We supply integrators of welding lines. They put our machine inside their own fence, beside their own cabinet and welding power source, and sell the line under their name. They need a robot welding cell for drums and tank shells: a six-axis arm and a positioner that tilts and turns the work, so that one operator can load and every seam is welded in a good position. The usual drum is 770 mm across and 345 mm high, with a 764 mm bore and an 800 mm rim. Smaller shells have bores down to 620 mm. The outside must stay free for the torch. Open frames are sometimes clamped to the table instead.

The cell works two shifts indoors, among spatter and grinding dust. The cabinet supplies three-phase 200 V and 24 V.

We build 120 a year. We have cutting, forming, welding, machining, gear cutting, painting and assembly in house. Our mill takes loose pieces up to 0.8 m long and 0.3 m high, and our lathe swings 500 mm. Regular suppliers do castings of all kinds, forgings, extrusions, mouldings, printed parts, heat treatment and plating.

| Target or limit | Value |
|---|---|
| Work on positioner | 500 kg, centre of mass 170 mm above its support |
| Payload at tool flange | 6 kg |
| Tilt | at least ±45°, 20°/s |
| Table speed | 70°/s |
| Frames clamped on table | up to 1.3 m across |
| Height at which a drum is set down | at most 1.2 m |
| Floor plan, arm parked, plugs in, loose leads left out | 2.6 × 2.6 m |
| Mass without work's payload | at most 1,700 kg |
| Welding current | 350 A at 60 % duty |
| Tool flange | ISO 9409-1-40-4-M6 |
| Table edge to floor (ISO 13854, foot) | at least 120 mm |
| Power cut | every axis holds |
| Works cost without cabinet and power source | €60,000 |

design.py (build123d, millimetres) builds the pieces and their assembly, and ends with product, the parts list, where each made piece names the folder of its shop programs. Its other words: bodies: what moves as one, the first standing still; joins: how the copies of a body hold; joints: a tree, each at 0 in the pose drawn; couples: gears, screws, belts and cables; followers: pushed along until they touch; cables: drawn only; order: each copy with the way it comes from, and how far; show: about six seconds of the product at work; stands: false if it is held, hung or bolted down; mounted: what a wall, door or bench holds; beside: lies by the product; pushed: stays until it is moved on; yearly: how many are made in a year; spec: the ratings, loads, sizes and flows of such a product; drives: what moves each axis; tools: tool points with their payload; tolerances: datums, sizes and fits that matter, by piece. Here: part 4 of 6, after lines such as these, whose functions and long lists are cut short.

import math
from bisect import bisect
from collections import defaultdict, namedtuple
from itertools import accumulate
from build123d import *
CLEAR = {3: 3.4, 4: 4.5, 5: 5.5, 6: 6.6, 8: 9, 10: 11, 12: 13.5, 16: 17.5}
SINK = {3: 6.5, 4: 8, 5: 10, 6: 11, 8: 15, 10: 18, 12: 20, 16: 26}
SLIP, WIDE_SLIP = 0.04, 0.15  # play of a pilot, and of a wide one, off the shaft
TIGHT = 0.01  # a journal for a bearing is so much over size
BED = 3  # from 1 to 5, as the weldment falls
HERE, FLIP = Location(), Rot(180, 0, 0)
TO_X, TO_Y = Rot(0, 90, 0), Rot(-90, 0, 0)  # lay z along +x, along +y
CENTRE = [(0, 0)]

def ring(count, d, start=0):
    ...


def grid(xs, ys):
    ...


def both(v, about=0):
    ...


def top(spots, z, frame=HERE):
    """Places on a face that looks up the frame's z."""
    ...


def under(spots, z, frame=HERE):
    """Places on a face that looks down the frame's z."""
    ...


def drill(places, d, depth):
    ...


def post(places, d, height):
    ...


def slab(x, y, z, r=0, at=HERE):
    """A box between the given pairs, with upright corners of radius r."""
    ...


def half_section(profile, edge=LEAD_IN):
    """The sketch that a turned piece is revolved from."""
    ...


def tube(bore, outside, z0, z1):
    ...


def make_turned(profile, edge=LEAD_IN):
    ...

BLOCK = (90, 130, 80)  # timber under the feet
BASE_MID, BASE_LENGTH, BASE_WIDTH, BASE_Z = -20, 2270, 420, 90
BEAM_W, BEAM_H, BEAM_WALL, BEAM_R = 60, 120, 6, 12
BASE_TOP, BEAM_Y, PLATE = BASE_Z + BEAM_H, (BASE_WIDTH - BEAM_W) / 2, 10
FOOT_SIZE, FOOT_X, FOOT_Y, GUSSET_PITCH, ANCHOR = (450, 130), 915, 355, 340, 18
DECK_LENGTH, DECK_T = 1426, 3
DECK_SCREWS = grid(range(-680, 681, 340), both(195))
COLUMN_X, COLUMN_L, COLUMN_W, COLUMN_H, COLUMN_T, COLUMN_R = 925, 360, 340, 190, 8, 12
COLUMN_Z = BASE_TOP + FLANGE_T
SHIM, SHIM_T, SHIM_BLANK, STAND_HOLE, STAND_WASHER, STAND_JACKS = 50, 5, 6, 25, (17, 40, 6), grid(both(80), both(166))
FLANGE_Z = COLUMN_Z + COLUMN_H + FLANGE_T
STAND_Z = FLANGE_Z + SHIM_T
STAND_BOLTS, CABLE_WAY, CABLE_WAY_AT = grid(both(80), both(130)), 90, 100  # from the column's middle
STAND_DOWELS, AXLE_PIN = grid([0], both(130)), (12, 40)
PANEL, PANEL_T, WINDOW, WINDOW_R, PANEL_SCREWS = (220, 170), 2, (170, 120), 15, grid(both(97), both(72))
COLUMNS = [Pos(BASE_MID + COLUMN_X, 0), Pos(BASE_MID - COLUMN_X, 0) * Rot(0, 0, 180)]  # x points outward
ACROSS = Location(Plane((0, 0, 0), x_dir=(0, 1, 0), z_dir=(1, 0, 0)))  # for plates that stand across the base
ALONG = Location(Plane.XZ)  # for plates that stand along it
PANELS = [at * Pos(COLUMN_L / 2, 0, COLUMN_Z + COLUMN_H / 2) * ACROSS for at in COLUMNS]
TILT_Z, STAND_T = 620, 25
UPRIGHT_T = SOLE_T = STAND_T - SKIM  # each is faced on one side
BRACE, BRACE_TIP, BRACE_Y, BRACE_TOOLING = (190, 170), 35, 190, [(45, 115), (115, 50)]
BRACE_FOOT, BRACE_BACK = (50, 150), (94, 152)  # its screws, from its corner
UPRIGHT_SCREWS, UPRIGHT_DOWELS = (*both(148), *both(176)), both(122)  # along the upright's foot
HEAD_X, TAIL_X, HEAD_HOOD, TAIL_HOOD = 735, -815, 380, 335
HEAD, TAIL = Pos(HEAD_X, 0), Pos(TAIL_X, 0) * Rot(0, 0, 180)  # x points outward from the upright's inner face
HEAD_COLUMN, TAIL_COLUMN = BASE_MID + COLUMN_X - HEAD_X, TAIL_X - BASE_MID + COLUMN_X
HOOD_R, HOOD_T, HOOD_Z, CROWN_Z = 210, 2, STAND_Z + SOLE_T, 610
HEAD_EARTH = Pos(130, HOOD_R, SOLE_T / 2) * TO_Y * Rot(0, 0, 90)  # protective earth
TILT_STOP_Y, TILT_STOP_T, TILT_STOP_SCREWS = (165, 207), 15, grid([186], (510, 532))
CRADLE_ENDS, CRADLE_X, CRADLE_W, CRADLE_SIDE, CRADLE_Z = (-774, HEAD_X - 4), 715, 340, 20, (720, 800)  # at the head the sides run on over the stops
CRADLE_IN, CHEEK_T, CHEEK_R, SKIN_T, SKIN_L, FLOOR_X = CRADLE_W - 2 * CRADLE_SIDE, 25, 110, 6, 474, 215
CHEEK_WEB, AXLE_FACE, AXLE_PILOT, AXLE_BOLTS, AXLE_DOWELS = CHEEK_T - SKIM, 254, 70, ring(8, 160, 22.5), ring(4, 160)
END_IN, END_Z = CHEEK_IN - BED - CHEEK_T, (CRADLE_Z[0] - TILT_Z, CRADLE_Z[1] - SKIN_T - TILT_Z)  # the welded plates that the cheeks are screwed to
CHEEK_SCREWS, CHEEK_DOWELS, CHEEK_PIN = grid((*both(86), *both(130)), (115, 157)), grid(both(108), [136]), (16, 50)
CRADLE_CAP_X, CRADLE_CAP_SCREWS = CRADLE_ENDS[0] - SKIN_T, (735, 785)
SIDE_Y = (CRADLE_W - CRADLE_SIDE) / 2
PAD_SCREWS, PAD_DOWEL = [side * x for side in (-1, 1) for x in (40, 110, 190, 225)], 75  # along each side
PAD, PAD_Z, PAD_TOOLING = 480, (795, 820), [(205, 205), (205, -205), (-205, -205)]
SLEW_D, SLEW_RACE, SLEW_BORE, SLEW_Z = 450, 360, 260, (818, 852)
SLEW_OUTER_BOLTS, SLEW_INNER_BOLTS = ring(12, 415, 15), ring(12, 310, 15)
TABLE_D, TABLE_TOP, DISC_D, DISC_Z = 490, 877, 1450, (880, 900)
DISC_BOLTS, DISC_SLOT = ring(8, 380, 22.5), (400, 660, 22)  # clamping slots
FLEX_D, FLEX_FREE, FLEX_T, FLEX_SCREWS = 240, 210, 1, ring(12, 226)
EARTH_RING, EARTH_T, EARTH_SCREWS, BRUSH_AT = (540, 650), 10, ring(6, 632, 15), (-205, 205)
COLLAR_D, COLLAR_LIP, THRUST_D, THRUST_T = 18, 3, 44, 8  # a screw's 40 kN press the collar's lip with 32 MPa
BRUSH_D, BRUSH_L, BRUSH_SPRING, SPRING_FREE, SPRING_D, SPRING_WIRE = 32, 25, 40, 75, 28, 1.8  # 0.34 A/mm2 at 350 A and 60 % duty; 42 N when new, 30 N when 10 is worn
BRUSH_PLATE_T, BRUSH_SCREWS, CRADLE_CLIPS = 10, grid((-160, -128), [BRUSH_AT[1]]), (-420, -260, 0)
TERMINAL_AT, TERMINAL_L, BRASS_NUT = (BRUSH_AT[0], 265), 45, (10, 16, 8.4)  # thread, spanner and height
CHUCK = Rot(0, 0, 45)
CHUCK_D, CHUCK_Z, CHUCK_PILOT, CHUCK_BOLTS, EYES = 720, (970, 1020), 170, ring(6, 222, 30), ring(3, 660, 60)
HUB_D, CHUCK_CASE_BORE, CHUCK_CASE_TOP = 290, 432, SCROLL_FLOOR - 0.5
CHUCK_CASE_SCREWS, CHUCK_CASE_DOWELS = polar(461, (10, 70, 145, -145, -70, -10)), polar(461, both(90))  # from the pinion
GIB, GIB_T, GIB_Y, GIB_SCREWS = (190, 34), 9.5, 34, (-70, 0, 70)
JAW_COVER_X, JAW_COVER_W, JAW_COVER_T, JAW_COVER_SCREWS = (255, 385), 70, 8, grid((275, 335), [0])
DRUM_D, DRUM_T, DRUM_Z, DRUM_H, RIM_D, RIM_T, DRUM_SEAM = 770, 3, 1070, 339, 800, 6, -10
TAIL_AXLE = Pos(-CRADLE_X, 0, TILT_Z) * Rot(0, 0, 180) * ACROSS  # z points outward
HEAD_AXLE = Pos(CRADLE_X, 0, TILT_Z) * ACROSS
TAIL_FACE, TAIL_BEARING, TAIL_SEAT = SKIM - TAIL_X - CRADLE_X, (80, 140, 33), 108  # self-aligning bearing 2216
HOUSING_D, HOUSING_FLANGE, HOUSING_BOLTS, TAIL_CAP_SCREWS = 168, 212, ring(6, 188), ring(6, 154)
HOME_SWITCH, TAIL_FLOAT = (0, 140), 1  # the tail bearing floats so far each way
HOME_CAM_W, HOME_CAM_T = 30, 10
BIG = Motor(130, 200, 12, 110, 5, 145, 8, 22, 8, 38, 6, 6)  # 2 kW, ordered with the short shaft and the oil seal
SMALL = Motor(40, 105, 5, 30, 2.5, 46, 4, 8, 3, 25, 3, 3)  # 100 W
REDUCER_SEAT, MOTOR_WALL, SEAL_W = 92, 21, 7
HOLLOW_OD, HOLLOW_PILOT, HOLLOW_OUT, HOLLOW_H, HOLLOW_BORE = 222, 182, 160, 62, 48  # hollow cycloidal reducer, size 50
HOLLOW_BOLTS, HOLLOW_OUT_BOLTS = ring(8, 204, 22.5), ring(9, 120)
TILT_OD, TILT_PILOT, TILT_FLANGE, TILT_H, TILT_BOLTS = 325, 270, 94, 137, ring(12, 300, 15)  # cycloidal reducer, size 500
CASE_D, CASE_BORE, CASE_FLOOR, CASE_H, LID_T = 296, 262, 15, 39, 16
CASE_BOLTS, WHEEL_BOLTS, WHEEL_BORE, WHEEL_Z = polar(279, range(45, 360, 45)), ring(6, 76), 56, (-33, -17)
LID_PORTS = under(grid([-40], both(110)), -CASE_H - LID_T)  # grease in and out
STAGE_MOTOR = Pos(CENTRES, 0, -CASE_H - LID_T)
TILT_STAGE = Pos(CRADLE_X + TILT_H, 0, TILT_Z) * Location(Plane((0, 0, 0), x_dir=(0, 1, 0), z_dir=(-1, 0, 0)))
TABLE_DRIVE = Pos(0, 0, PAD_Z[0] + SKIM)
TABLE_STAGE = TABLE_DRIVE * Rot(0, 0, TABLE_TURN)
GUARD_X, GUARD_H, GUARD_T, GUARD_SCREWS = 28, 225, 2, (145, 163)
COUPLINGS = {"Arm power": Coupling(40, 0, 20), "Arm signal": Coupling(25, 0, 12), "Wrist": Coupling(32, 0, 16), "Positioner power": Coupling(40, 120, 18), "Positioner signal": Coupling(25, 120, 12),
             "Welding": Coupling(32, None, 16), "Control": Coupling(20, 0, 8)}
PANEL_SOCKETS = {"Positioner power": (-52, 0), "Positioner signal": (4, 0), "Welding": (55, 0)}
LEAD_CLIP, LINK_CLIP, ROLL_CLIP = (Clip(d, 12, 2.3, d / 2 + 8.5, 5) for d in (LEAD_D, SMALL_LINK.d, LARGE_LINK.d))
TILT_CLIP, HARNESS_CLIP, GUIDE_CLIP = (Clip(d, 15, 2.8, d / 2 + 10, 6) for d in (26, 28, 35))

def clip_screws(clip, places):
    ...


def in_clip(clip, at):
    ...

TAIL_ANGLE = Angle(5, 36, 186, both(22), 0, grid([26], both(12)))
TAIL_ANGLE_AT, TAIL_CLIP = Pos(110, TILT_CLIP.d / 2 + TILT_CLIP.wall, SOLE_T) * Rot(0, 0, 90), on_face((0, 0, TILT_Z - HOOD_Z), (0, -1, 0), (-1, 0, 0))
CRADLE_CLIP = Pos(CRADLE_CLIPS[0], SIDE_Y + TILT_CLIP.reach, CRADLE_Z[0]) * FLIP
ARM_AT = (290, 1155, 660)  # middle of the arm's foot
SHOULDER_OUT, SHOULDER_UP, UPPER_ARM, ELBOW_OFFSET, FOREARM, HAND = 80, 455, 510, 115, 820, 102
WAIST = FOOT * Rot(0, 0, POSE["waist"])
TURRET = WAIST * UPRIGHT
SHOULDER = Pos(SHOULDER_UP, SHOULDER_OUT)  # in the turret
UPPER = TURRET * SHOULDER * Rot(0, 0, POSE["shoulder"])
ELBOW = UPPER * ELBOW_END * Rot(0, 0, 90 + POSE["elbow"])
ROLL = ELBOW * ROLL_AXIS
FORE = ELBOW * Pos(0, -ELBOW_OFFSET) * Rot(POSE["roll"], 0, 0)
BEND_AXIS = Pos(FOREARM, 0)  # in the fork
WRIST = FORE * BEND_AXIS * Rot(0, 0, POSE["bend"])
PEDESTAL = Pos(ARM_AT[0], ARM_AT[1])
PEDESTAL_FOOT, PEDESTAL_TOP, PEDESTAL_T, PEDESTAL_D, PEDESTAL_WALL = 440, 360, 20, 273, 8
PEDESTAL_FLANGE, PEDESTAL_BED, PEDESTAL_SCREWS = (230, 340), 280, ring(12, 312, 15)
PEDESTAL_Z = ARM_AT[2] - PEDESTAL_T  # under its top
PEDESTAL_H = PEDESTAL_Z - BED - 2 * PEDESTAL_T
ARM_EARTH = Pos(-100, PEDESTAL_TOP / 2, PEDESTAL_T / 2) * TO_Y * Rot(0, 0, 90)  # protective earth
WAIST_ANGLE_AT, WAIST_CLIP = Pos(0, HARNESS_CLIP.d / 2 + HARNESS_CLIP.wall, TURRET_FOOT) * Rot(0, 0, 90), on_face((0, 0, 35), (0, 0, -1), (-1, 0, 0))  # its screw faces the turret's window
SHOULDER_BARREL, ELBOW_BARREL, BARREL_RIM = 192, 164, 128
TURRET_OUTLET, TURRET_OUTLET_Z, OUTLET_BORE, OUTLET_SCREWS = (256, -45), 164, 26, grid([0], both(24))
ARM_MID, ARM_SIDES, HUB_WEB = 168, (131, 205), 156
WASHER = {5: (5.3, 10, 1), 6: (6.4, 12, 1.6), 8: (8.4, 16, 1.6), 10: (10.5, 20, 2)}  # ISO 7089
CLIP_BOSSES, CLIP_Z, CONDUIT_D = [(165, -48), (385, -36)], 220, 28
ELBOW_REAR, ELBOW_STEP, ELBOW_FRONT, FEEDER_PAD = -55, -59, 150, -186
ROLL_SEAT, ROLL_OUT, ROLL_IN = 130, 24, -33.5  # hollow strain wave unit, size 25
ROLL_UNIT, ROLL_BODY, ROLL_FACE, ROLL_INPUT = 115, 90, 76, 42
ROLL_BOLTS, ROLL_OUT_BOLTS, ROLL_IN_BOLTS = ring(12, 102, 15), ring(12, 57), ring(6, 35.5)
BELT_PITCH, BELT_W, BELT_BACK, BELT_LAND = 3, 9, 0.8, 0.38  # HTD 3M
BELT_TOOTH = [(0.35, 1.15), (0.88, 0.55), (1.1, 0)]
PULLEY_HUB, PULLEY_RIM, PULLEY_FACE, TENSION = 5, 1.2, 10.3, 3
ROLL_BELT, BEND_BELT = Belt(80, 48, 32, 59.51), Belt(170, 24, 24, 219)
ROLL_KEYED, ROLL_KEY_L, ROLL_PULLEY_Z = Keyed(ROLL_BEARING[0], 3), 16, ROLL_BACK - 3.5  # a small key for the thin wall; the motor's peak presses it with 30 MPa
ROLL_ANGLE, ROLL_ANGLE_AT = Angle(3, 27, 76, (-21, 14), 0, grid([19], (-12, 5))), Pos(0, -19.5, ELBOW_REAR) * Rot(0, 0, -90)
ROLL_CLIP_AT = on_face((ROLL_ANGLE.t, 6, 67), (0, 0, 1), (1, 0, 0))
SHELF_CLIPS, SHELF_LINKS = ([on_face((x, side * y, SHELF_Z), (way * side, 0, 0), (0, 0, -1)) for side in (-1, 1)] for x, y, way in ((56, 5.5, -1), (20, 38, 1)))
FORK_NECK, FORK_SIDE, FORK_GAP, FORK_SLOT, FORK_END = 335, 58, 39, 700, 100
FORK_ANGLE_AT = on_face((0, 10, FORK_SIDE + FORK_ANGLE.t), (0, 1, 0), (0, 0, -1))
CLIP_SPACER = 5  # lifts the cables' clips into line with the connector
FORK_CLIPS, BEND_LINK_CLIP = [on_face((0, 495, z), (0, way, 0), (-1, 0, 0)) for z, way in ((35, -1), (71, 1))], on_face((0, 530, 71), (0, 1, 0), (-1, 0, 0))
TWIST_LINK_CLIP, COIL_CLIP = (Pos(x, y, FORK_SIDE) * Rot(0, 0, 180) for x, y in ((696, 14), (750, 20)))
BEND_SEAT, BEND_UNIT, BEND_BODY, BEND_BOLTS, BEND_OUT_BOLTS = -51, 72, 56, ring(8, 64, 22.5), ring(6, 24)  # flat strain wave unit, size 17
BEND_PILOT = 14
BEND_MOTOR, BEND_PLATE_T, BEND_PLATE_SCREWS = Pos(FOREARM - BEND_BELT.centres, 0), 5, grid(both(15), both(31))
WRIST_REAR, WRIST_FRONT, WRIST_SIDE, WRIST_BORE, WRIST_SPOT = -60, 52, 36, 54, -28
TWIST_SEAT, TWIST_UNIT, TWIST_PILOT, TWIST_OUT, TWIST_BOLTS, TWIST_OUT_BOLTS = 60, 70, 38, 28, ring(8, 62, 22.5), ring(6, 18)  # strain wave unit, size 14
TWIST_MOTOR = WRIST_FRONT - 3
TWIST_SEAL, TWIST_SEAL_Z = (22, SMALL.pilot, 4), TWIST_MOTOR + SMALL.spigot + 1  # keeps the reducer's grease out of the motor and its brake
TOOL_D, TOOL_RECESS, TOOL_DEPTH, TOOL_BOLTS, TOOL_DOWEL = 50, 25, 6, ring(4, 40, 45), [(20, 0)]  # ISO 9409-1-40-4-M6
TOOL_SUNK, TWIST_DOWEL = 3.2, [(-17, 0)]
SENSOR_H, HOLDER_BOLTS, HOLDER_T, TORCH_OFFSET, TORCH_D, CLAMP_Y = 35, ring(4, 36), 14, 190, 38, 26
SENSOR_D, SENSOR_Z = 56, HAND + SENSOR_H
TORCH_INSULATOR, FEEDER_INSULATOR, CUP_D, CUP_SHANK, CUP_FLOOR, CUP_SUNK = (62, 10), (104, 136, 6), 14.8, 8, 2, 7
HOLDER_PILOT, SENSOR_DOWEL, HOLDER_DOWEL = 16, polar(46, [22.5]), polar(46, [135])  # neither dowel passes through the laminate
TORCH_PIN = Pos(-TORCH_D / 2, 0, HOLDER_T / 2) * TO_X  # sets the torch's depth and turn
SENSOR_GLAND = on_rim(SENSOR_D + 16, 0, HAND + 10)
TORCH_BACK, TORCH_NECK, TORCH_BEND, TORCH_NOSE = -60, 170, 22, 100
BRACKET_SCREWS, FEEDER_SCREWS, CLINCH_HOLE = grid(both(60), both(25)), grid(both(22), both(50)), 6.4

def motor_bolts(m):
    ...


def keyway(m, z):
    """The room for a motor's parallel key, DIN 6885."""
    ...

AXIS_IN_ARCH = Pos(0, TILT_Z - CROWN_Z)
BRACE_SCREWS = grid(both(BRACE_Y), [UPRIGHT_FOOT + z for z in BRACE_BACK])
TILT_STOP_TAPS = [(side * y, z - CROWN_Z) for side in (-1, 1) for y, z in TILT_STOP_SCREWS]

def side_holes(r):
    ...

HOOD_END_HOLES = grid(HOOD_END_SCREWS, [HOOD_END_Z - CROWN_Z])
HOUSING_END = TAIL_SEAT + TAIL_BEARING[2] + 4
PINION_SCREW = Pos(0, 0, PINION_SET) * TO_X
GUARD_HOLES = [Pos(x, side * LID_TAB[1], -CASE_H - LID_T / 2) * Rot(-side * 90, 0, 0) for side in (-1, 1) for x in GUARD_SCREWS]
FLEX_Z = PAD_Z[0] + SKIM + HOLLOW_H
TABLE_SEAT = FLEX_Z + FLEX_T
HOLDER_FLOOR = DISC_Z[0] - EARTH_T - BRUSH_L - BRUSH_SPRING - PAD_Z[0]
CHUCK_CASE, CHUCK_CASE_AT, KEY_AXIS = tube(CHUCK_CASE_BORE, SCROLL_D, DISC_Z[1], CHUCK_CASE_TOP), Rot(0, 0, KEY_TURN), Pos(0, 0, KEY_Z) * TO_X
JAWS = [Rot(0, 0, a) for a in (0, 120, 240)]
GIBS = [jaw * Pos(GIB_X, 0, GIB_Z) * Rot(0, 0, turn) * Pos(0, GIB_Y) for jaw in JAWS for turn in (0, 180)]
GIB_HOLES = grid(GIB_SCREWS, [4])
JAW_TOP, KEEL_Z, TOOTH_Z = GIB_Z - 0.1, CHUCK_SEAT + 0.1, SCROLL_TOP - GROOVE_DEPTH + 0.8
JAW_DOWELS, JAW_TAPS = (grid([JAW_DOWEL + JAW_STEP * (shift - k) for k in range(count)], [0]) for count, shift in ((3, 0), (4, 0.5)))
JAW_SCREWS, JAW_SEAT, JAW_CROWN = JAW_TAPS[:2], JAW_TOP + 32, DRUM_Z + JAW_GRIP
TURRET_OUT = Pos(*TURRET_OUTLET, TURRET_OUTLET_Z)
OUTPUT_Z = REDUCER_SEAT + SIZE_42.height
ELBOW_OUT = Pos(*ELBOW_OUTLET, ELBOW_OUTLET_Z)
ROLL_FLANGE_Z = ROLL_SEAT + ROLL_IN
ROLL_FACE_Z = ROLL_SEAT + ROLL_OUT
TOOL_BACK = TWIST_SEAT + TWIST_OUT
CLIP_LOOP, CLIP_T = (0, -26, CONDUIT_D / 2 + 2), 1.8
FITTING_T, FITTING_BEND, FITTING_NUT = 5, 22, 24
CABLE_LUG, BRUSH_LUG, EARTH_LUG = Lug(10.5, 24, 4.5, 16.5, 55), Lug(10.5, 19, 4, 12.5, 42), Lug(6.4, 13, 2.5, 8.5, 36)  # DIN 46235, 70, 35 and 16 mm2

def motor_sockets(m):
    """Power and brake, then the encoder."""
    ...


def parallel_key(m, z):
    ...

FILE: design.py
# ================================================================ bought: reducers and the slewing ring
# A ring of a bought unit: its half section, its tapped holes (places, thread, depth) and its plain holes (places, diameter, depth)
Ring = namedtuple("Ring", "section taps holes", defaults=([], []))
WHEEL_TAPS = [(under(WHEEL_BOLTS, WHEEL_Z[1]), 6, 10)]
HOLLOW_CASE = Ring([(60.1, -6), (HOLLOW_PILOT - SLIP, -6), (HOLLOW_PILOT - SLIP, 0), (HOLLOW_OD - SLIP, 0), (HOLLOW_OD - SLIP, 26), (HOLLOW_PILOT, 26), (HOLLOW_PILOT, 52), (HOLLOW_OUT + 0.06, 52), (HOLLOW_OUT + 0.06, 8), (60.1, 8)],
                   [(under(HOLLOW_BOLTS, 0), 10, 26)])
HOLLOW_OUTPUT = Ring([(60.1, 8.1), (HOLLOW_OUT - SLIP, 8.1), (HOLLOW_OUT - SLIP, HOLLOW_H), (HOLLOW_BORE, HOLLOW_H), (HOLLOW_BORE, 50.1), (60.1, 50.1)], [(top(HOLLOW_OUT_BOLTS, HOLLOW_H), 10, 21)])
WHEEL_SEAT = [(WHEEL_BORE - SLIP, WHEEL_Z[0]), (WHEEL_BORE - SLIP, WHEEL_Z[1]), (90, WHEEL_Z[1]), (90, -6.1), (60, -6.1), (60, 50)]
HOLLOW_INPUT = Ring([(HOLLOW_BORE, WHEEL_Z[0]), *WHEEL_SEAT, (HOLLOW_BORE, 50)], WHEEL_TAPS)
TILT_CASE = Ring([(60.1, -6), (HOLLOW_PILOT - SLIP, -6), (HOLLOW_PILOT - SLIP, 0), (TILT_OD, 0), (TILT_OD, TILT_FLANGE), (TILT_PILOT - SLIP, TILT_FLANGE), (TILT_PILOT - SLIP, TILT_H - 10), (250.1, TILT_H - 10),
                  (250.1, 25), (60.1, 25)], [(under(HOLLOW_BOLTS, 0), 10, 20), (under(CASE_BOLTS, 0), 8, 20), (top(TILT_BOLTS, TILT_FLANGE), 12, 25)])
TILT_OUTPUT = Ring([(60.1, 25.1), (250, 25.1), (250, TILT_H), (AXLE_PILOT - SLIP, TILT_H), (AXLE_PILOT - SLIP, TILT_H + 10), (0, TILT_H + 10), (0, 50.1), (60.1, 50.1)], [(top(AXLE_BOLTS, TILT_H), 16, 26)],
                   [(top(AXLE_DOWELS, TILT_H), AXLE_PIN[0], 22)])
TILT_INPUT = Ring([(0, WHEEL_Z[0]), *WHEEL_SEAT, (0, 50)], WHEEL_TAPS)
SLEW_OUTER = Ring(tube(SLEW_RACE + 0.1, SLEW_D - SLIP, SLEW_Z[0], SLEW_Z[1] - 2), [], [(top(SLEW_OUTER_BOLTS, SLEW_Z[1] - 2), d, depth) for d, depth in ((SINK[10], 10), (CLEAR[10], 40))])
SLEW_INNER = Ring(tube(SLEW_BORE, SLEW_RACE, SLEW_Z[0] + 4, SLEW_Z[1]), [(top(SLEW_INNER_BOLTS, SLEW_Z[1]), 10, 26)])
GEAR_SHANK, DRAW_LENGTH = 23, 50


def cycloid_case(size):
    back, flange = REDUCER_SEAT - size.depth, REDUCER_SEAT + size.flange
    return Ring([(size.out + 0.06, back), (size.body - SLIP, back), (size.body - SLIP, REDUCER_SEAT), (size.od, REDUCER_SEAT), (size.od, flange), (size.body, flange), (size.body, BARREL_RIM - 2),
                 (size.out + 0.06, BARREL_RIM - 2)], [], [(top(ring(16, size.circle), flange), CLEAR[size.screw], size.flange)])


def cycloid_output(size):
    return Ring(tube(GEAR_SHANK + 0.1, size.out - SLIP, REDUCER_SEAT - size.depth, OUTPUT_Z), [(top(ring(9, size.out_circle), OUTPUT_Z), size.out_screw, 20)])


def draw_seat(m):
    """Where the draw bolt's head bears."""
    return m.reach + DRAW_LENGTH - 2 * m.draw


def input_gear(size, m):
    return Ring([(m.shaft, m.shoulder), (size.socket, m.shoulder), (size.socket, m.reach + 8), (GEAR_SHANK, m.reach + 14), (GEAR_SHANK, REDUCER_SEAT + 8), (SINK[6], REDUCER_SEAT + 8), (SINK[6], draw_seat(m)),
                 (CLEAR[6], draw_seat(m)), (CLEAR[6], m.reach + 1), (m.shaft, m.reach + 1)])


ROLL_REAR = ROLL_SEAT - 27.5
ROLL_CASE = Ring([(ROLL_INPUT + 0.06, ROLL_REAR), (ROLL_BODY - SLIP, ROLL_REAR), (ROLL_BODY - SLIP, ROLL_SEAT), (ROLL_UNIT, ROLL_SEAT), (ROLL_UNIT, ROLL_SEAT + 9), (ROLL_BODY, ROLL_SEAT + 9),
                  (ROLL_BODY, ELBOW_FRONT - 2), (ROLL_FACE + 0.06, ELBOW_FRONT - 2), (ROLL_FACE + 0.06, ROLL_SEAT), (ROLL_INPUT + 0.06, ROLL_SEAT)], [], [(top(ROLL_BOLTS, ROLL_SEAT + 9), CLEAR[4], 9)])
ROLL_OUTPUT = Ring([(ROLL_INPUT + 0.06, ROLL_SEAT + 0.1), (ROLL_FACE - SLIP, ROLL_SEAT + 0.1), (ROLL_FACE - SLIP, ROLL_FACE_Z), (29, ROLL_FACE_Z), (29, ROLL_SEAT + 12.1), (ROLL_INPUT + 0.06, ROLL_SEAT + 12.1)],
                   [(top(ROLL_OUT_BOLTS, ROLL_FACE_Z), 4, 10)])
ROLL_WAVE = Ring(tube(29, ROLL_INPUT - SLIP, ROLL_FLANGE_Z, ROLL_SEAT + 12), [(under(ROLL_IN_BOLTS, ROLL_FLANGE_Z), 3, 8)])
BEND_CASE = Ring([(14.1, BEND_SEAT - 6), (BEND_UNIT, BEND_SEAT - 6), (BEND_UNIT, BEND_SEAT), (BEND_BODY - SLIP, BEND_SEAT), (BEND_BODY - SLIP, -FORK_GAP), (46.1, -FORK_GAP), (46.1, BEND_SEAT - 2), (14.1, BEND_SEAT - 2)],
                 [], [(under(BEND_BOLTS, BEND_SEAT - 6), CLEAR[3], 6)])
BEND_OUTPUT = Ring([(14.1, BEND_SEAT - 1.9), (46, BEND_SEAT - 1.9), (46, -WRIST_SIDE), (BEND_PILOT - SLIP, -WRIST_SIDE), (BEND_PILOT - SLIP, 3 - WRIST_SIDE), (0, 3 - WRIST_SIDE), (0, -41.9), (14.1, -41.9)],
                   [(top(BEND_OUT_BOLTS, -WRIST_SIDE), 4, 11)])
BEND_PULLEY_Z = -FORK_SIDE - SMALL.shoulder
BEND_WAVE = Ring([(0, BEND_SEAT - 27), (SMALL.shaft, BEND_SEAT - 27), (SMALL.shaft, BEND_PULLEY_Z), (14, BEND_PULLEY_Z), (14, -42), (0, -42)])
TWIST_CASE = Ring([(22.1, TWIST_SEAT - 3), (TWIST_PILOT - SLIP, TWIST_SEAT - 3), (TWIST_PILOT - SLIP, TWIST_SEAT), (TWIST_UNIT, TWIST_SEAT), (TWIST_UNIT, TWIST_SEAT + 8), (52, TWIST_SEAT + 8), (52, TOOL_BACK - 3),
                   (44.1, TOOL_BACK - 3), (44.1, TWIST_SEAT + 4), (22.1, TWIST_SEAT + 4)], [], [(top(TWIST_BOLTS, TWIST_SEAT + 8), CLEAR[3], 8)])
WAVE_END = TWIST_MOTOR + SMALL.reach + 3
TWIST_OUTPUT = Ring([(22.1, TWIST_SEAT + 4.1), (44, TWIST_SEAT + 4.1), (44, TOOL_BACK), (10, TOOL_BACK), (10, WAVE_END + 0.1), (22.1, WAVE_END + 0.1)], [(top(TWIST_OUT_BOLTS, TOOL_BACK), 3, 9)],
                    [(top(TWIST_DOWEL, TOOL_BACK), 4, 7)])
TWIST_WAVE = Ring([(SMALL.shaft, TWIST_MOTOR + SMALL.shoulder), (TWIST_SEAL[0], TWIST_MOTOR + SMALL.shoulder), (TWIST_SEAL[0], WAVE_END), (CLEAR[3], WAVE_END), (CLEAR[3], WAVE_END - 2.5), (SMALL.shaft, WAVE_END - 2.5)])
SENSOR = Ring([(0, HAND - 4), (TOOL_RECESS - SLIP, HAND - 4), (TOOL_RECESS - SLIP, HAND), (SENSOR_D, HAND), (SENSOR_D, SENSOR_Z - 15), (SENSOR_D - 4, SENSOR_Z - 15), (SENSOR_D - 4, SENSOR_Z - 11),
               (SENSOR_D, SENSOR_Z - 11), (SENSOR_D, SENSOR_Z), (HOLDER_PILOT - SLIP, SENSOR_Z), (HOLDER_PILOT - SLIP, SENSOR_Z + 5), (0, SENSOR_Z + 5)], [(top(HOLDER_BOLTS, SENSOR_Z), 5, 12)],
              [(top(TOOL_BOLTS, SENSOR_Z), SINK[6], SENSOR_H - 8), (top(TOOL_BOLTS, SENSOR_Z), CLEAR[6], SENSOR_H), (top(SENSOR_DOWEL, SENSOR_Z), 4, 7)])


def make_ring(part, keyed=None, key=None):
    with BuildPart() as body:
        revolve(half_section(part.section), Axis.Z)
        for places, d, depth in part.taps + part.holes:
            drill(places, d, depth)
        if keyed:
            add(keyed, mode=Mode.SUBTRACT)
        if key:
            add(key)
    return body.part


def make_input_gear(size, m):
    return make_ring(input_gear(size, m), keyed=keyway(m, (0, m.reach + 1)))


def make_collision_sensor():
    with BuildPart() as sensor:
        add(make_ring(SENSOR))
        post([SENSOR_GLAND * FLIP], 8, 10)
        post(under(TOOL_DOWEL, HAND), 6 - TIGHT, 7)  # it is sold with its pin
    return sensor.part


def make_bend_wave():
    return make_ring(BEND_WAVE, key=parallel_key(SMALL, (BEND_SEAT - 25, BEND_PULLEY_Z - 2)))


def make_twist_wave():
    return make_ring(TWIST_WAVE, keyed=keyway(SMALL, (0, WAVE_END - 2.5)))


# ================================================================ bought: belts and pulleys
def pitch_radius(teeth):
    return teeth * BELT_PITCH / (2 * math.pi)


def belt_run(belt):
    """Pitch radii, the slant of the straight runs and their length."""
    r1, r2 = pitch_radius(belt.driven), pitch_radius(belt.driver)
    slant = math.asin((r1 - r2) / belt.centres)
    return r1, r2, slant, belt.centres * math.cos(slant)


def on_belt(belt, s, h):
    """The point s along the loop, clockwise from the top of the driven pulley, and h outside the pitch line."""
    r1, r2, a, run = belt_run(belt)
    wrap = r2 * (math.pi - 2 * a)
    if s < run:
        return (r1 + h) * math.sin(a) + s * math.cos(a), (r1 + h) * math.cos(a) - s * math.sin(a)
    if s < run + wrap:
        t = math.pi / 2 - a - (s - run) / r2
        return belt.centres + (r2 + h) * math.cos(t), (r2 + h) * math.sin(t)
    if (s := s - run - wrap) < run:
        return belt.centres + (r2 + h) * math.sin(a) - s * math.cos(a), -(r2 + h) * math.cos(a) - s * math.sin(a)
    t = a - math.pi / 2 - (s - run) / r1
    return (r1 + h) * math.cos(t), (r1 + h) * math.sin(t)


def make_belt(belt):
    r1, r2, a, run = belt_run(belt)
    tooth = [(-u, depth) for u, depth in BELT_TOOTH[::-1]] + BELT_TOOTH
    (x1, y1), (x2, y2) = on_belt(belt, 0, BELT_BACK), on_belt(belt, run, BELT_BACK)
    with BuildPart() as loop:
        with BuildSketch():
            with BuildLine():
                Line((x1, y1), (x2, y2))
                ThreePointArc((x2, y2), (belt.centres + r2 + BELT_BACK, 0), (x2, -y2))
                Line((x2, -y2), (x1, -y1))
                ThreePointArc((x1, -y1), (-r1 - BELT_BACK, 0), (x1, y1))
            make_face()
            Polygon(*[on_belt(belt, (k + 0.5) * BELT_PITCH + u, -BELT_LAND - depth) for k in range(belt.teeth) for u, depth in tooth][::-1], align=None, mode=Mode.SUBTRACT)
        extrude(amount=BELT_W / 2, both=True)
    return loop.part


def pulley_places(belt):
    """The driven pulley and the driver, each turned so that a groove takes a tooth."""
    r1, r2, a, run = belt_run(belt)
    turn = lambda angle, teeth: Rot(0, 0, math.degrees(math.pi / 2 - a + angle) % (360 / teeth))
    return turn(BELT_PITCH / 2 / r1, belt.driven), Pos(belt.centres, 0) * turn((run - BELT_PITCH / 2) / r2, belt.driver)


def pulley_screw(bore):
    """The set screw beside the key."""
    return Pos(0, bore / 2 + 5, PULLEY_HUB / 2) * TO_Y


def make_pulley(teeth, keyed):
    bore, tip, high = keyed.shaft, pitch_radius(teeth) - BELT_LAND, PULLEY_HUB + 2 * PULLEY_RIM + PULLEY_FACE
    with BuildPart() as pulley:
        with BuildSketch(Plane.XY.offset(PULLEY_HUB)):
            Circle(tip)
            with PolarLocations(tip, teeth):
                Polygon((0.3, -1.15), (0.3, 1.15), (-0.7, 0.92), (-1.28, 0.4), (-1.28, -0.4), (-0.7, -0.92), align=None, mode=Mode.SUBTRACT)
        extrude(amount=high - PULLEY_HUB)
        post([HERE], bore + 10, PULLEY_HUB)
        post([Pos(0, 0, z) for z in (PULLEY_HUB, high - PULLEY_RIM)], 2 * tip + 4, PULLEY_RIM)
        drill(top(CENTRE, high), bore, high)
        drill([pulley_screw(bore)], 3, 6)
        add(keyway(keyed, (0, high)), mode=Mode.SUBTRACT)
    return pulley.part


# ================================================================ bought: welding torch and wire feeder
TORCH_KNEE = Pos(0, 0, TORCH_NECK) * Rot(0, -TORCH_BEND, 0)
FEEDER_X, FEEDER_Y, FEEDER_H, FEEDER_EAR, WIRE_Z = (-118, 70), both(34), 105, 4, 45
FEEDER_NOSE = Pos(FEEDER_X[1] + 45, 0, WIRE_Z) * TO_X
FEEDER_INLETS = [Pos(FEEDER_X[0] - 14, y, z) * Rot(0, -90, 0) for y, z in ((0, 20), (0, WIRE_Z + 8), (-18, 20), (18, 20))]  # current, wire, gas, control lead
FEEDER_GLAND = Pos(FEEDER_X[1] - 12, 0, -10) * FLIP  # for the collision switch


def make_torch():
    with BuildPart() as torch:
        revolve(half_section([(0, TORCH_BACK), (TORCH_D - 4, TORCH_BACK), (TORCH_D, TORCH_BACK + 12), (TORCH_D, 60), (28, 74), (28, 94), (17, 98), (17, TORCH_NECK), (0, TORCH_NECK)], 0), Axis.Z)
        with Locations((0, 0, TORCH_NECK)):
            Sphere(9)
        add(TORCH_KNEE * make_turned([(0, 0), (17, 0), (17, 25), (22, 27), (22, 70), (17, TORCH_NOSE - 12), (14, TORCH_NOSE - 12), (14, 62), (6, 62), (6, TORCH_NOSE - 14), (1.2, TORCH_NOSE - 12), (1.2, TORCH_NOSE),
                                     (0, TORCH_NOSE)], 0))  # neck, gas nozzle, contact tip and wire
        drill([TORCH_PIN * Pos(0, 0, -1) * FLIP], 5.02, 8)
    return torch.part


def make_wire_feeder():
    with BuildPart() as feeder:
        add(slab(FEEDER_X, FEEDER_Y, (0, FEEDER_H), 10))
        fillet(feeder.edges().group_by(Axis.Z)[-1], 6)
        add(slab(both(32), both(59), (0, FEEDER_EAR), 6))
        add(Pos(-76, FEEDER_Y[1], 44) * TO_Y * make_turned([(0, 0), (82, 0), (82, 26), (76, 26), (76, 78), (56, 86), (0, 86)], 2))  # gear motor
        add(FEEDER_NOSE * make_turned([(0, -45), (46, -45), (46, -22), (38, -22), (34, 0), (0, 0)]))  # torch connector
        post([at * FLIP for at in FEEDER_INLETS[:2]], 20, 14)
        post([at * FLIP for at in (*FEEDER_INLETS[2:], FEEDER_GLAND)], 11, 14)
        drill(top(FEEDER_SCREWS, FEEDER_EAR), CUP_SHANK + 0.5, FEEDER_EAR)
    return feeder.part


# ================================================================ where every copy sits, in the order of assembly
PLACES, BODIES = defaultdict(list), defaultdict(list, frame=[])
ABOVE, BELOW = (0, 0, 1), (0, 0, -1)


def spot(at, point=(0, 0, 0)):
    return [round(v, 4) + 0 for v in (at * Pos(*point)).position]


def heading(at, way=ABOVE):
    return [round(v, 6) + 0 for v in ((at * Pos(*way)).position - at.position).normalized()]


def book(name, body, at):
    PLACES[name].append(at)
    BODIES[body].append(f"{name}-{len(PLACES[name])}")
    return BODIES[body][-1]


def put(name, body, places, way=ABOVE, travel=100):
    """Copies of a piece on a body; each comes from the given side of its own frame."""
    steps = defaultdict(list)
    for at in places:
        steps[tuple(heading(at, way))].append(book(name, body, at))
    return [{"put": names, "from": list(side), "travel": travel} for side, names in steps.items()]


def unit(at, way, travel, *parts):
    """The parts (name, body) of a bought unit, which go in together."""
    return [{"put": [book(name, body, at) for name, body in parts], "from": heading(at, way), "travel": travel}]


def group(name, at, way, travel, *steps):
    """What is built aside and then comes from the given side of the frame at."""
    return [{"group": name, "steps": list(steps)}, {"put": ["@" + name], "from": heading(at, way), "travel": travel}]


def screws(m, length, body, places, kind="Screw"):
    return put(f"{kind} M{m}x{length}", body, places, travel=length + 20)


def buttons(m, length, body, places):
    return screws(m, length, body, places, "Button screw")


def motor(kind, at, turn, body, rotor, way=BELOW, travel=120, phase=HERE):
    """A servo motor; turn says where its leads point."""
    case = [book(f"{kind} motor {part}", body, at * Rot(0, 0, turn)) for part in ["stator", "brake", "encoder"] + ["seal"] * (kind == "Main")]
    return [{"put": [*case, book(f"{kind} motor rotor", rotor, at * phase)], "from": heading(at, way), "travel": travel}]


def motor_screws(m, length, body, at):
    return screws(m.screw, length, body, under(motor_bolts(m), -m.flange, at))


def o_ring(m, body, at, way):
    return put(f"O-ring {m.pilot}", body, [at * Pos(0, 0, 0.8)], way, 60)


MOTOR_PLUGS = {}


def plugs(joint, m, body, at, turn, outlet):
    MOTOR_PLUGS[joint] = [at * Rot(0, 0, turn) * socket * Rot(0, 0, outlet) for socket in motor_sockets(m)]
    return [step for name, at in zip(("Motor plug", "Encoder plug"), MOTOR_PLUGS[joint]) for step in put(name, body, [at], travel=25)]


def grease_plugs(body, places):
    return put("Grease plug", body, places, travel=30)


def clips(clip, body, places, length=8):
    return [*put(f"Cable clip {clip.d}", body, places, travel=60), *screws(clip.screw, length, body, [at * Pos(0, 0, CLIP_T) for at in clip_screws(clip, places)])]


CLAMPED = []


def link(kind, clip, body, at, axis):
    """An in-line connector in the clip that holds both its halves; its contacts go into the shells after the cable is threaded."""
    (band, screw), halves = clips(clip, body, [at]), [book(f"{kind} {half}", body, axis) for half in ("plug", "socket")]
    CLAMPED.extend([half, *band["put"], "clamp"] for half in halves)
    return [*group(halves[0].lower(), at, ABOVE, 60, band, {"put": halves, "from": heading(axis), "travel": 50}), screw]


def pinion_motor(joint, body, stage, turn, pinion="Pinion"):
    at = stage * STAGE_MOTOR
    return [*motor("Main", at, turn, body, f"{joint} rotor"), *put(pinion, f"{joint} rotor", [at]),
            *screws(6, 8, f"{joint} rotor", top(CENTRE, BIG.shaft / 2 + 0.4 * BIG.key + 8, at * PINION_SCREW), "Set screw"), *o_ring(BIG, body, at, ABOVE)]


def gear_stage(joint, body, stage, wheel="Wheel", phase=HERE):
    return [*put("Gear case", body, [stage], BELOW), *screws(10, 25, body, under(HOLLOW_BOLTS, 5 - CASE_FLOOR, stage)),
            *put(wheel, f"{joint} wheel", [stage * phase], BELOW), *screws(6, 16, f"{joint} wheel", under(WHEEL_BOLTS, WHEEL_Z[0] + 7, stage))]


def lidded_motor(joint, body, stage, turn, pinion="Pinion"):
    return group(f"{joint} motor", stage, BELOW, 120, *pinion_motor(joint, body, stage, turn, pinion), *put("Motor plate", body, [stage]), *motor_screws(BIG, 20, body, stage * STAGE_MOTOR),
                 *grease_plugs(body, [stage * at for at in LID_PORTS]))


def hollow_reducer(joint, body, output_body, stage, output):
    parts = [book("Hollow reducer case", body, stage), book("Hollow reducer output", output_body, output), book("Hollow reducer input", f"{joint} wheel", stage)]
    return [{"put": parts}]


def socket_panel(name, body, at, sockets):
    return group(name.lower(), at, ABOVE, 60, *put(name, body, [at]),
                 *(step for kind, hole in sockets.items() for step in put(f"{kind} socket", body, top([hole], PANEL_T, at)) + put(f"Lock nut M{COUPLINGS[kind].thread}", body, under([hole], 0, at))))


# ---------------------------------------------------------------- positioner
FEET = [Pos(x, side * FOOT_Y, BLOCK[2]) * Rot(0, 0, 90 - 90 * side) for x in both(FOOT_X, BASE_MID) for side in (1, -1)]
BASE_CENTRE = Pos(BASE_MID, 0, BASE_Z + BEAM_H / 2)
SIDES = [HERE, Rot(0, 0, 180)]
HEAD_ARCH, TAIL_ARCH = (stand * Pos(0, 0, CROWN_Z) * ACROSS for stand in (HEAD, TAIL))
TAIL_PLATE, CRADLE_CAP = TAIL_ARCH * AXIS_IN_ARCH, Pos(CRADLE_CAP_X, 0) * ACROSS
BRUSH = Pos(*BRUSH_AT, PAD_Z[0])
TERMINAL = Pos(*TERMINAL_AT, PAD_Z[0])
TERMINAL_STACK = TERMINAL * Pos(0, 0, -BRUSH_PLATE_T) * Rot(0, 180, 0)
LUG = TERMINAL_STACK * Pos(0, 0, WASHER[10][2] + BRASS_NUT[2] + BRUSH_LUG.t)  # the two lugs lie palm on palm between two nuts, so the current passes from copper to copper
LEAD_CLIPS = under(grid(CRADLE_CLIPS[1:], [SIDE_Y]), CRADLE_Z[0])
TAIL_BRACKET = TAIL * Pos(0, 0, STAND_Z) * TAIL_ANGLE_AT
EARTH_STUDS = [HEAD * Pos(0, 0, STAND_Z) * HEAD_EARTH, PEDESTAL * Pos(0, 0, PEDESTAL_Z) * ARM_EARTH]
DISC_TOP, JAW_COVER_Z, JAW_NAMES = DISC_Z[1] + COLLAR_LIP, CHUCK_Z[0] - JAW_COVER_T, ("Jaw", "Second jaw", "Third jaw")

def shims(stand, column):
    return put("Stand shim", "frame", top(STAND_BOLTS, FLANGE_Z, stand * Pos(column, 0)))


def stand_bolts(stand, column):
    at = stand * Pos(column, 0)
    return [*put("Stand washer", "frame", top(STAND_BOLTS, HOOD_Z, at), travel=30), *screws(16, 55, "frame", top(STAND_BOLTS, HOOD_Z + STAND_WASHER[2], at)),
            *put("Dowel 12x40", "frame", top(STAND_DOWELS, (FLANGE_Z + STAND_Z - AXLE_PIN[1]) / 2, at), travel=60)]


def stand_plates(name, stand, arch_at):
    sole, corner = stand * Pos(0, 0, STAND_Z), Pos(UPRIGHT_T, 0)
    return [*put(f"{name} base", "frame", [sole]), *put("Dowel 10x30", "frame", top(grid([UPRIGHT_T / 2], UPRIGHT_DOWELS), SOLE_T - 16, sole)), *put(f"{name} upright", "frame", [arch_at], (0, 1, 0)),
            *put("Brace", "frame", [sole * corner * Pos(0, y + STAND_T / 2, SOLE_T) * ALONG for y in both(BRACE_Y)], (0, 1, 0), 200),
            *screws(10, 30, "frame", under(grid([UPRIGHT_T / 2], UPRIGHT_SCREWS), 11, sole) + under(grid(BRACE_FOOT, both(BRACE_Y)), 11, sole * corner) + under(BRACE_SCREWS, 11, arch_at))]


def bed(name, body, places):
    return [{"put": [book(name, body, at)], "in_place": "poured"} for at in places]


def cheek(axle):
    at = axle * Pos(0, 0, -CHEEK_WEB)
    return [*bed("Cheek bed", "cradle", [at * Pos(0, 0, -BED)]), *put("Cradle cheek", "cradle", [at]), *screws(12, 35, "cradle", top(CHEEK_SCREWS, CHEEK_T - 13, at)),
            *put("Dowel 16x50", "cradle", top(CHEEK_DOWELS, CHEEK_T - CHEEK_PIN[1] - 1, at), travel=130)]


def washer_and_nut(at):
    return [*put("Brass washer", "cradle", [at], travel=50), *put("Brass nut", "cradle", [at * Pos(0, 0, WASHER[10][2])], travel=50)]


def hood(name, arch_at, length):
    end = arch_at * Pos(0, 0, length - HOOD_T)
    return [*group(name.lower(), HERE, ABOVE, 420, *put(name, "frame", [arch_at]), *put("Hood end", "frame", [end])),
            *buttons(5, 10, "frame", [arch_at * at for at in side_holes(HOOD_R)] + top(HOOD_END_HOLES, HOOD_T, end))]


def top_jaw(k, at):
    return [*group(f"top jaw {k}", HERE, ABOVE, 100, *put("Top jaw", f"jaw {k}", [at]), *put("Dowel 10x30", f"jaw {k}", top(JAW_DOWELS[:1], JAW_TOP - 14, at), BELOW)),
            *screws(10, 50, f"jaw {k}", top(JAW_SCREWS, JAW_SEAT, at))]


BASE_FRAME = [
    *put("Timber block", "frame", [foot * Pos(x, 0, -BLOCK[2]) for foot in FEET for x in both(160)]),
    *group("base frame", HERE, ABOVE, 100,
           *put("Base beam", "frame", [BASE_CENTRE * Pos(0, BEAM_Y)]),
           *put("Base rib", "frame", [BASE_CENTRE * Pos(x - PLATE / 2, 0) * ACROSS for x in (-700, -300, 300, 700)], (0, 1, 0), 150),
           *put("Base beam", "frame", [BASE_CENTRE * Rot(0, 0, 180) * Pos(0, BEAM_Y)], (0, 1, 0)),
           *put("Base end", "frame", [BASE_CENTRE * side * Pos(BASE_LENGTH / 2, 0) * ACROSS for side in SIDES]),
           *put("Gusset", "frame", [foot * Pos(x - PLATE / 2, BASE_WIDTH / 2 - FOOT_Y, PLATE) * ACROSS for foot in FEET for x in both(GUSSET_PITCH / 2)], (1, 0, 0)),
           *put("Foot", "frame", FEET, BELOW),
           *put("Foot flange", "frame", [at * Pos(0, 0, BASE_TOP) for at in COLUMNS]),
           *put("Column half", "frame", [at * Pos(-COLUMN_L / 2, 0, COLUMN_Z) for at in COLUMNS]),
           *put("Column front", "frame", [at * Pos(COLUMN_L / 2, 0, COLUMN_Z) * Rot(0, 0, 180) for at in COLUMNS], (-1, 0, 0)),
           *put("Top flange", "frame", [at * Pos(0, 0, COLUMN_Z + COLUMN_H) for at in COLUMNS])),
    *put("Deck", "frame", [Pos(BASE_MID, 0, BASE_TOP)], travel=300),
    *buttons(6, 10, "frame", top(DECK_SCREWS, BASE_TOP + DECK_T, Pos(BASE_MID, 0))),
]
HEADSTOCK = [
    *shims(HEAD, HEAD_COLUMN), *group("head stand", HERE, ABOVE, 100, *stand_plates("Head", HEAD, HEAD_ARCH)),
    *stand_bolts(HEAD, HEAD_COLUMN),
    *put("Tilt stop", "frame", [HEAD * Pos(-TILT_STOP_T, 0) * ACROSS, HEAD * SIDES[1] * ACROSS], (0, 1, 0)), *screws(8, 30, "frame", under(TILT_STOP_TAPS, -TILT_STOP_T, HEAD_ARCH)),
    {"group": "tilt drive", "steps": [
        *unit(TILT_STAGE, ABOVE, 100, ("Tilt reducer case", "frame"), ("Tilt reducer output", "cradle"), ("Tilt reducer input", "tilt wheel")),
        *gear_stage("tilt", "frame", TILT_STAGE, "Tilt wheel", SIDES[1]), *lidded_motor("tilt", "frame", TILT_STAGE, -90, "Tilt pinion"),
        *screws(8, 70, "frame", under(CASE_BOLTS, -CASE_H - LID_T, TILT_STAGE))]},
    {"put": ["@tilt drive"], "path": [[60, 0, 0], [0, 0, 400]]},
    *screws(12, 45, "frame", top(TILT_BOLTS, TILT_FLANGE + UPRIGHT_T, TILT_STAGE)),
    *plugs("tilt", BIG, "frame", TILT_STAGE * STAGE_MOTOR, -90, -90),
]
CRADLE = [
    *group("cradle", HEAD_AXLE, BELOW, 40,
           *put("Cradle side", "cradle", [Pos(0, -CRADLE_IN / 2) * ALONG]),
           *put("Cradle end", "cradle", [axle * Pos(0, 0, END_IN - CRADLE_X) for axle in (HEAD_AXLE, TAIL_AXLE)], (0, 1, 0)),
           *put("Cradle rib", "cradle", [side * Pos(PAD / 2 + BED, 0) * ACROSS for side in SIDES], (0, 1, 0)),
           *put("Cradle side", "cradle", [Pos(0, CRADLE_W / 2) * ALONG], BELOW),
           *put("Cradle long skin", "cradle", [Pos(CRADLE_ENDS[0], 0, CRADLE_Z[1] - SKIN_T)]),
           *put("Cradle skin", "cradle", [Pos(PAD / 2 + BED, 0, CRADLE_Z[1] - SKIN_T)]),
           *put("Cradle floor", "cradle", [side * Pos(0, 0, CRADLE_Z[0]) for side in SIDES], BELOW),
           *cheek(HEAD_AXLE), *cheek(TAIL_AXLE),
           *bed("Pad bed", "cradle", top(grid([0], both(SIDE_Y)), PAD_Z[0] - BED)), *put("Cradle pad", "cradle", [Pos(0, 0, PAD_Z[0])]),
           *screws(10, 35, "cradle", top(grid(PAD_SCREWS, both(SIDE_Y)), PAD_Z[1] - 13)), *put("Dowel 10x30", "cradle", top(grid([PAD_DOWEL], both(SIDE_Y)), PAD_Z[0] - 16)),
           *group("cradle cap", TAIL_AXLE, ABOVE, 40, *put("Cradle cap", "cradle", [CRADLE_CAP]), *put("Home cam", "cradle", [CRADLE_CAP * Pos(0, TILT_Z, -HOME_CAM_T)], BELOW)),
           *screws(6, 16, "cradle", under(grid(both(SIDE_Y), CRADLE_CAP_SCREWS), 0, CRADLE_CAP)),
           *group("table drive", HERE, BELOW, 250,
                  *hollow_reducer("table", "cradle", "table", TABLE_STAGE, TABLE_DRIVE), *gear_stage("table", "cradle", TABLE_STAGE), *lidded_motor("table", "cradle", TABLE_STAGE, 0),
                  *plugs("table", BIG, "cradle", TABLE_STAGE * STAGE_MOTOR, 0, 90), *put("Motor guard", "cradle", [TABLE_STAGE], BELOW, 250),
                  *buttons(4, 8, "cradle", [TABLE_STAGE * at * Pos(0, 0, GUARD_T) for at in GUARD_HOLES])),
           *screws(8, 70, "cradle", under(CASE_BOLTS, -CASE_H - LID_T, TABLE_STAGE)),
           *clips(TILT_CLIP, "cradle", [CRADLE_CLIP], 12), *put("P-clip", "cradle", LEAD_CLIPS), *screws(6, 12, "cradle", [at * Pos(0, 0, CLIP_T) for at in LEAD_CLIPS])),
    *screws(16, 45, "cradle", under(AXLE_BOLTS, -CHEEK_WEB, HEAD_AXLE)), *put("Dowel 12x40", "cradle", top(AXLE_DOWELS, -AXLE_PIN[1] / 2, HEAD_AXLE), BELOW, 60),
]
TAILSTOCK = [
    *shims(TAIL, TAIL_COLUMN),
    *group("tail stand", TAIL_AXLE, ABOVE, 120,
           *stand_plates("Tail", TAIL, TAIL_ARCH),
           *put("Tail housing", "frame", [TAIL_AXLE], BELOW), *screws(10, 35, "frame", under(HOUSING_BOLTS, TAIL_FACE - 15, TAIL_AXLE)),
           *unit(TAIL_AXLE * Pos(0, 0, TAIL_SEAT), ABOVE, 250, ("Tail bearing outer", "frame"), ("Tail bearing inner", "cradle")),
           *put("Tail cap", "frame", [TAIL_AXLE], travel=250), *screws(6, 20, "frame", top(TAIL_CAP_SCREWS, HOUSING_END + 8, TAIL_AXLE)),
           *put("Tail shaft", "cradle", [TAIL_AXLE], BELOW), *put("Shaft nut", "cradle", [TAIL_AXLE * Pos(0, 0, TAIL_SEAT + TAIL_BEARING[2])], travel=250),
           *put("Home switch", "frame", top([HOME_SWITCH], 0, TAIL_PLATE)), *put("Switch nut", "frame", top([HOME_SWITCH], UPRIGHT_T, TAIL_PLATE) + under([HOME_SWITCH], 0, TAIL_PLATE), travel=50)),
    *screws(16, 45, "cradle", under(AXLE_BOLTS, -CHEEK_WEB, TAIL_AXLE)),
    *stand_bolts(TAIL, TAIL_COLUMN),
    *put("Tail bracket", "frame", [TAIL_BRACKET], travel=360), *screws(5, 12, "frame", top(TAIL_ANGLE.holes, TAIL_ANGLE.t, TAIL_BRACKET)), *clips(TILT_CLIP, "frame", [TAIL_BRACKET * TAIL_CLIP]),
    *hood("Head hood", HEAD_ARCH, HEAD_HOOD), *hood("Tail hood", TAIL_ARCH, TAIL_HOOD),
    *put("Access panel", "frame", PANELS[:1]), *socket_panel("Socket panel", "frame", PANELS[1], PANEL_SOCKETS),
    *buttons(6, 10, "frame", [at for side in PANELS for at in top(PANEL_SCREWS, PANEL_T, side)]),
]
TABLE = [
    *unit(HERE, ABOVE, 100, ("Slewing ring outer", "cradle"), ("Slewing ring inner", "table")),
    *screws(10, 40, "cradle", top(SLEW_OUTER_BOLTS, SLEW_Z[1] - 12)),
    *group("table flange", HERE, ABOVE, 100, *put("Table flange", "table", [HERE]), *put("Flex plate", "table", [Pos(0, 0, FLEX_Z)], BELOW), *screws(6, 12, "table", under(FLEX_SCREWS, FLEX_Z))),
    *screws(10, 35, "table", top(SLEW_INNER_BOLTS, TABLE_TOP - 11)), *screws(10, 20, "table", top(HOLLOW_OUT_BOLTS, TABLE_SEAT)),
    *put("Centring plug", "table", [HERE]), *put("Insulator", "table", [Pos(0, 0, TABLE_TOP)]),
    *group("disc", HERE, ABOVE, 100, *put("Disc", "table", [Pos(0, 0, DISC_Z[0])]), *put("Earth ring", "table", [Pos(0, 0, DISC_Z[0] - EARTH_T)], BELOW),
           *put("Washer M6", "table", top(EARTH_SCREWS, DISC_Z[1])), *screws(6, 30, "table", top(EARTH_SCREWS, DISC_Z[1] + 1.6))),
    *put("Collar", "table", top(DISC_BOLTS, DISC_Z[1])), *put("Thrust washer", "table", top(DISC_BOLTS, DISC_TOP)), *screws(12, 55, "table", top(DISC_BOLTS, DISC_TOP + THRUST_T)),
    *group("brush", HERE, BELOW, 120,
           *put("Brush plate", "cradle", [Pos(0, 0, PAD_Z[0] - BRUSH_PLATE_T)]), *put("Brush holder", "cradle", [BRUSH]), *put("Lock nut M32", "cradle", under(CENTRE, -BRUSH_PLATE_T, BRUSH), travel=40),
           *put("Terminal", "cradle", [TERMINAL]), *washer_and_nut(TERMINAL_STACK),
           *put("Brush spring", "cradle", [BRUSH * Pos(0, 0, HOLDER_FLOOR)]), *put("Earth brush", "cradle", [BRUSH * Pos(0, 0, HOLDER_FLOOR + BRUSH_SPRING)])),
    *put("Washer M8", "cradle", under(BRUSH_SCREWS, PAD_Z[0] - BRUSH_PLATE_T), travel=40), *screws(8, 20, "cradle", under(BRUSH_SCREWS, PAD_Z[0] - BRUSH_PLATE_T - 1.6)),
    *put("Brush lug", "cradle", [LUG * Rot(0, 180, 0)], BELOW, 40), *put("Cable lug", "cradle", [LUG], travel=40), *washer_and_nut(LUG * Pos(0, 0, CABLE_LUG.t)),
    *put("Chuck hub", "table", [CHUCK]), *put("Dowel 10x30", "table", top(CHUCK_CASE_DOWELS, DISC_Z[1] - 16, CHUCK_CASE_AT)),
    *group("chuck case", HERE, ABOVE, 100, *put("Chuck case", "table", [CHUCK_CASE_AT]), *put("Chuck pinion", "chuck pinion", [CHUCK_CASE_AT * KEY_AXIS], BELOW, 40)),
    *screws(10, 50, "table", top(CHUCK_CASE_SCREWS, CHUCK_CASE_TOP - 11, CHUCK_CASE_AT)), *put("Scroll", "scroll", [CHUCK]),
    *group("chuck body", HERE, ABOVE, 100, *put("Chuck body", "table", [CHUCK]), *put("Jaw cover", "table", [CHUCK * jaw * Pos(0, 0, JAW_COVER_Z) for jaw in JAWS], BELOW),
           *screws(8, 20, "table", [at for jaw in JAWS for at in under(JAW_COVER_SCREWS, JAW_COVER_Z, CHUCK * jaw)])),
    *screws(12, 120, "table", top(CHUCK_BOLTS, CHUCK_Z[1] - 18, CHUCK)),
    *(step for k, (name, jaw) in enumerate(zip(JAW_NAMES, JAWS), 1) for step in put(name, f"jaw {k}", [CHUCK * jaw])),
    *put("Gib", "table", [CHUCK * gib for gib in GIBS]), *screws(8, 25, "table", [at for gib in GIBS for at in top(GIB_HOLES, GIB_T, CHUCK * gib)]),
    *(step for k, jaw in enumerate(JAWS, 1) for step in top_jaw(k, CHUCK * jaw)),
    *put("Eye bolt", "table", top(EYES, CHUCK_Z[1], CHUCK)),
    *put("Drum", "drum", [Pos(0, 0, DRUM_Z)]),
    *put("Chuck key", "frame", [Pos(-650, 520, 10) * ACROSS], (0, 1, 0), 60),  # it lies behind the base
]

# ---------------------------------------------------------------- arm
SHOULDER_SEAT, BEND_SEAT_AT, HAND_AXIS = TURRET * SHOULDER, FORE * BEND_AXIS, WRIST * TO_X
ROLL_TURNED = FORE * TO_X
ROLL_DRIVE, BEND_DRIVE = ROLL * Pos(0, 0, ROLL_PULLEY_Z) * FLIP, BEND_SEAT_AT * Pos(0, 0, BEND_PULLEY_Z) * Rot(0, 180, 0)
ROLL_PULLEYS, BEND_PULLEYS = [ROLL_DRIVE * at for at in pulley_places(ROLL_BELT)], [BEND_DRIVE * at for at in pulley_places(BEND_BELT)]
ROLL_PHASE, BEND_PHASE = ([Rot(0, 0, at.orientation.Z) for at in pulley_places(belt)] for belt in (ROLL_BELT, BEND_BELT))
ROLL_SPUN = ROLL * ROLL_PHASE[0].inverse()  # the shaft, with its key in line with the pulley
BEND_MOTOR_AT = FORE * BEND_MOTOR * Pos(0, 0, -FORK_SIDE) * Rot(0, 180, 0)
TWIST_MOTOR_AT = HAND_AXIS * Pos(0, 0, TWIST_MOTOR)
COVERS = [FORE * side * Pos(0, 0, FORK_SIDE) for side in (HERE, FLIP)]
FITTINGS = [TURRET * TURRET_OUT, ELBOW * ELBOW_OUT * Rot(0, 0, 180)]
CLIPS = top(CLIP_BOSSES, CLIP_Z, UPPER)
BELT_MID = Pos(0, 0, PULLEY_HUB + PULLEY_RIM + PULLEY_FACE / 2)
WAIST_BRACKET, ROLL_BRACKET, FORK_BRACKET = WAIST * WAIST_ANGLE_AT, ROLL * ROLL_ANGLE_AT, FORE * FORK_ANGLE_AT
FOREARM_CLIPS = [FORK_BRACKET * at * Pos(0, 0, CLIP_SPACER) for at in FORK_CLIPS]
# In-line connectors, each with its z toward the motor: one for each small motor, and two under the belt cover that free the belt and the forearm
ROLL_LINK, BEND_LINK = in_clip(ROLL_CLIP, ROLL_BRACKET * ROLL_CLIP_AT) * Rot(0, -90, 0), in_clip(LINK_CLIP, FORK_BRACKET * BEND_LINK_CLIP) * TO_X
TWIST_LINK = in_clip(LINK_CLIP, FORE * TWIST_LINK_CLIP) * Rot(0, -90, 0)
COVER_LINKS = [in_clip(LINK_CLIP, ROLL * at) * Rot(0, 90 * side, 0) for at, side in zip(SHELF_LINKS, (-1, 1))]


def cycloid_joint(joint, kind, size, m, at, turn, body, output_body, output):
    """Motor, seal and reducer in the barrel of the shoulder or the elbow."""
    name, length = f"{joint.title()} reducer", {6: 30, 5: 25}[size.screw]
    return [*put(f"Lip seal {size.socket}", body, [at * Pos(0, 0, m.spigot + 2)], BELOW, 200),
            *group(f"{joint} motor", at, BELOW, 200, *motor(kind, at, turn, body, f"{joint} rotor"), *o_ring(m, body, at, ABOVE)),
            *motor_screws(m, 25 if m is BIG else 20, body, at),
            {"put": [book(f"{name} case", body, at), book(f"{name} output", output_body, output), book(f"{name} input", f"{joint} rotor", at)], "from": heading(at), "travel": 200},
            *screws(size.screw, length, body, top(ring(16, size.circle), REDUCER_SEAT + size.flange, at)),
            *screws(6, DRAW_LENGTH, f"{joint} rotor", top(CENTRE, draw_seat(m), at))]


def pulley(name, body, at, bore):
    return [*put(name, body, [at], travel=40), *screws(3, 5, body, [at * pulley_screw(bore)], "Set screw")]


def belt_on(name, body, drive):  # an endless belt goes on together with its flanged pulley
    return [{"put": [book(name, body, drive * BELT_MID)], "in_place": "wound"}]


def hub_screws(size, at):
    m, circle = size.out_screw, ring(9, size.out_circle)
    return [*put(f"Washer M{m}", "upper arm", top(circle, HUB_WEB, at)), *screws(m, 40, "upper arm", top(circle, HUB_WEB + WASHER[m][2], at))]


def bracket(name, angle, body, at, way, *steps):
    """The steps are done on the bench; way is the side that it and its screws come from."""
    heads = top(angle.holes, angle.t, at) if way == ABOVE else under(angle.holes, 0, at)
    fitted = put(name, body, [at], way)
    return [*(group(name.lower(), at, way, 100, *fitted, *steps) if steps else fitted), *screws(5, 12, body, heads)]


def insulated_screws(length, body, places):
    return [*put("Insulating cup", body, places, travel=30), *put("Washer M5", body, [at * Pos(0, 0, CUP_FLOOR) for at in places], travel=30),
            *screws(5, length, body, [at * Pos(0, 0, CUP_FLOOR + WASHER[5][2]) for at in places])]


def fitting(body, at):
    return [*put("Conduit elbow", body, [at]), *screws(5, 12, body, top(OUTLET_SCREWS, FITTING_T, at))]


PEDESTAL_FRAME = [
    *group("pedestal", HERE, ABOVE, 100,
           *put("Pedestal foot", "frame", [PEDESTAL]), *put("Pedestal tube", "frame", [PEDESTAL * Pos(0, 0, PEDESTAL_T)]),
           *put("Pedestal rib", "frame", [PEDESTAL * Rot(0, 0, a) * Pos(PEDESTAL_D / 2, 0, PEDESTAL_T) * ALONG for a in range(45, 360, 90)], (1, 0, 0)),
           *put("Pedestal flange", "frame", [PEDESTAL * Pos(0, 0, PEDESTAL_T + PEDESTAL_H)])),
    *bed("Pedestal bed", "frame", [PEDESTAL * Pos(0, 0, PEDESTAL_Z - BED)]), *put("Pedestal top", "frame", [PEDESTAL * Pos(0, 0, PEDESTAL_Z)]),
    *screws(10, 30, "frame", top(PEDESTAL_SCREWS, ARM_AT[2] - 11, PEDESTAL)),
]
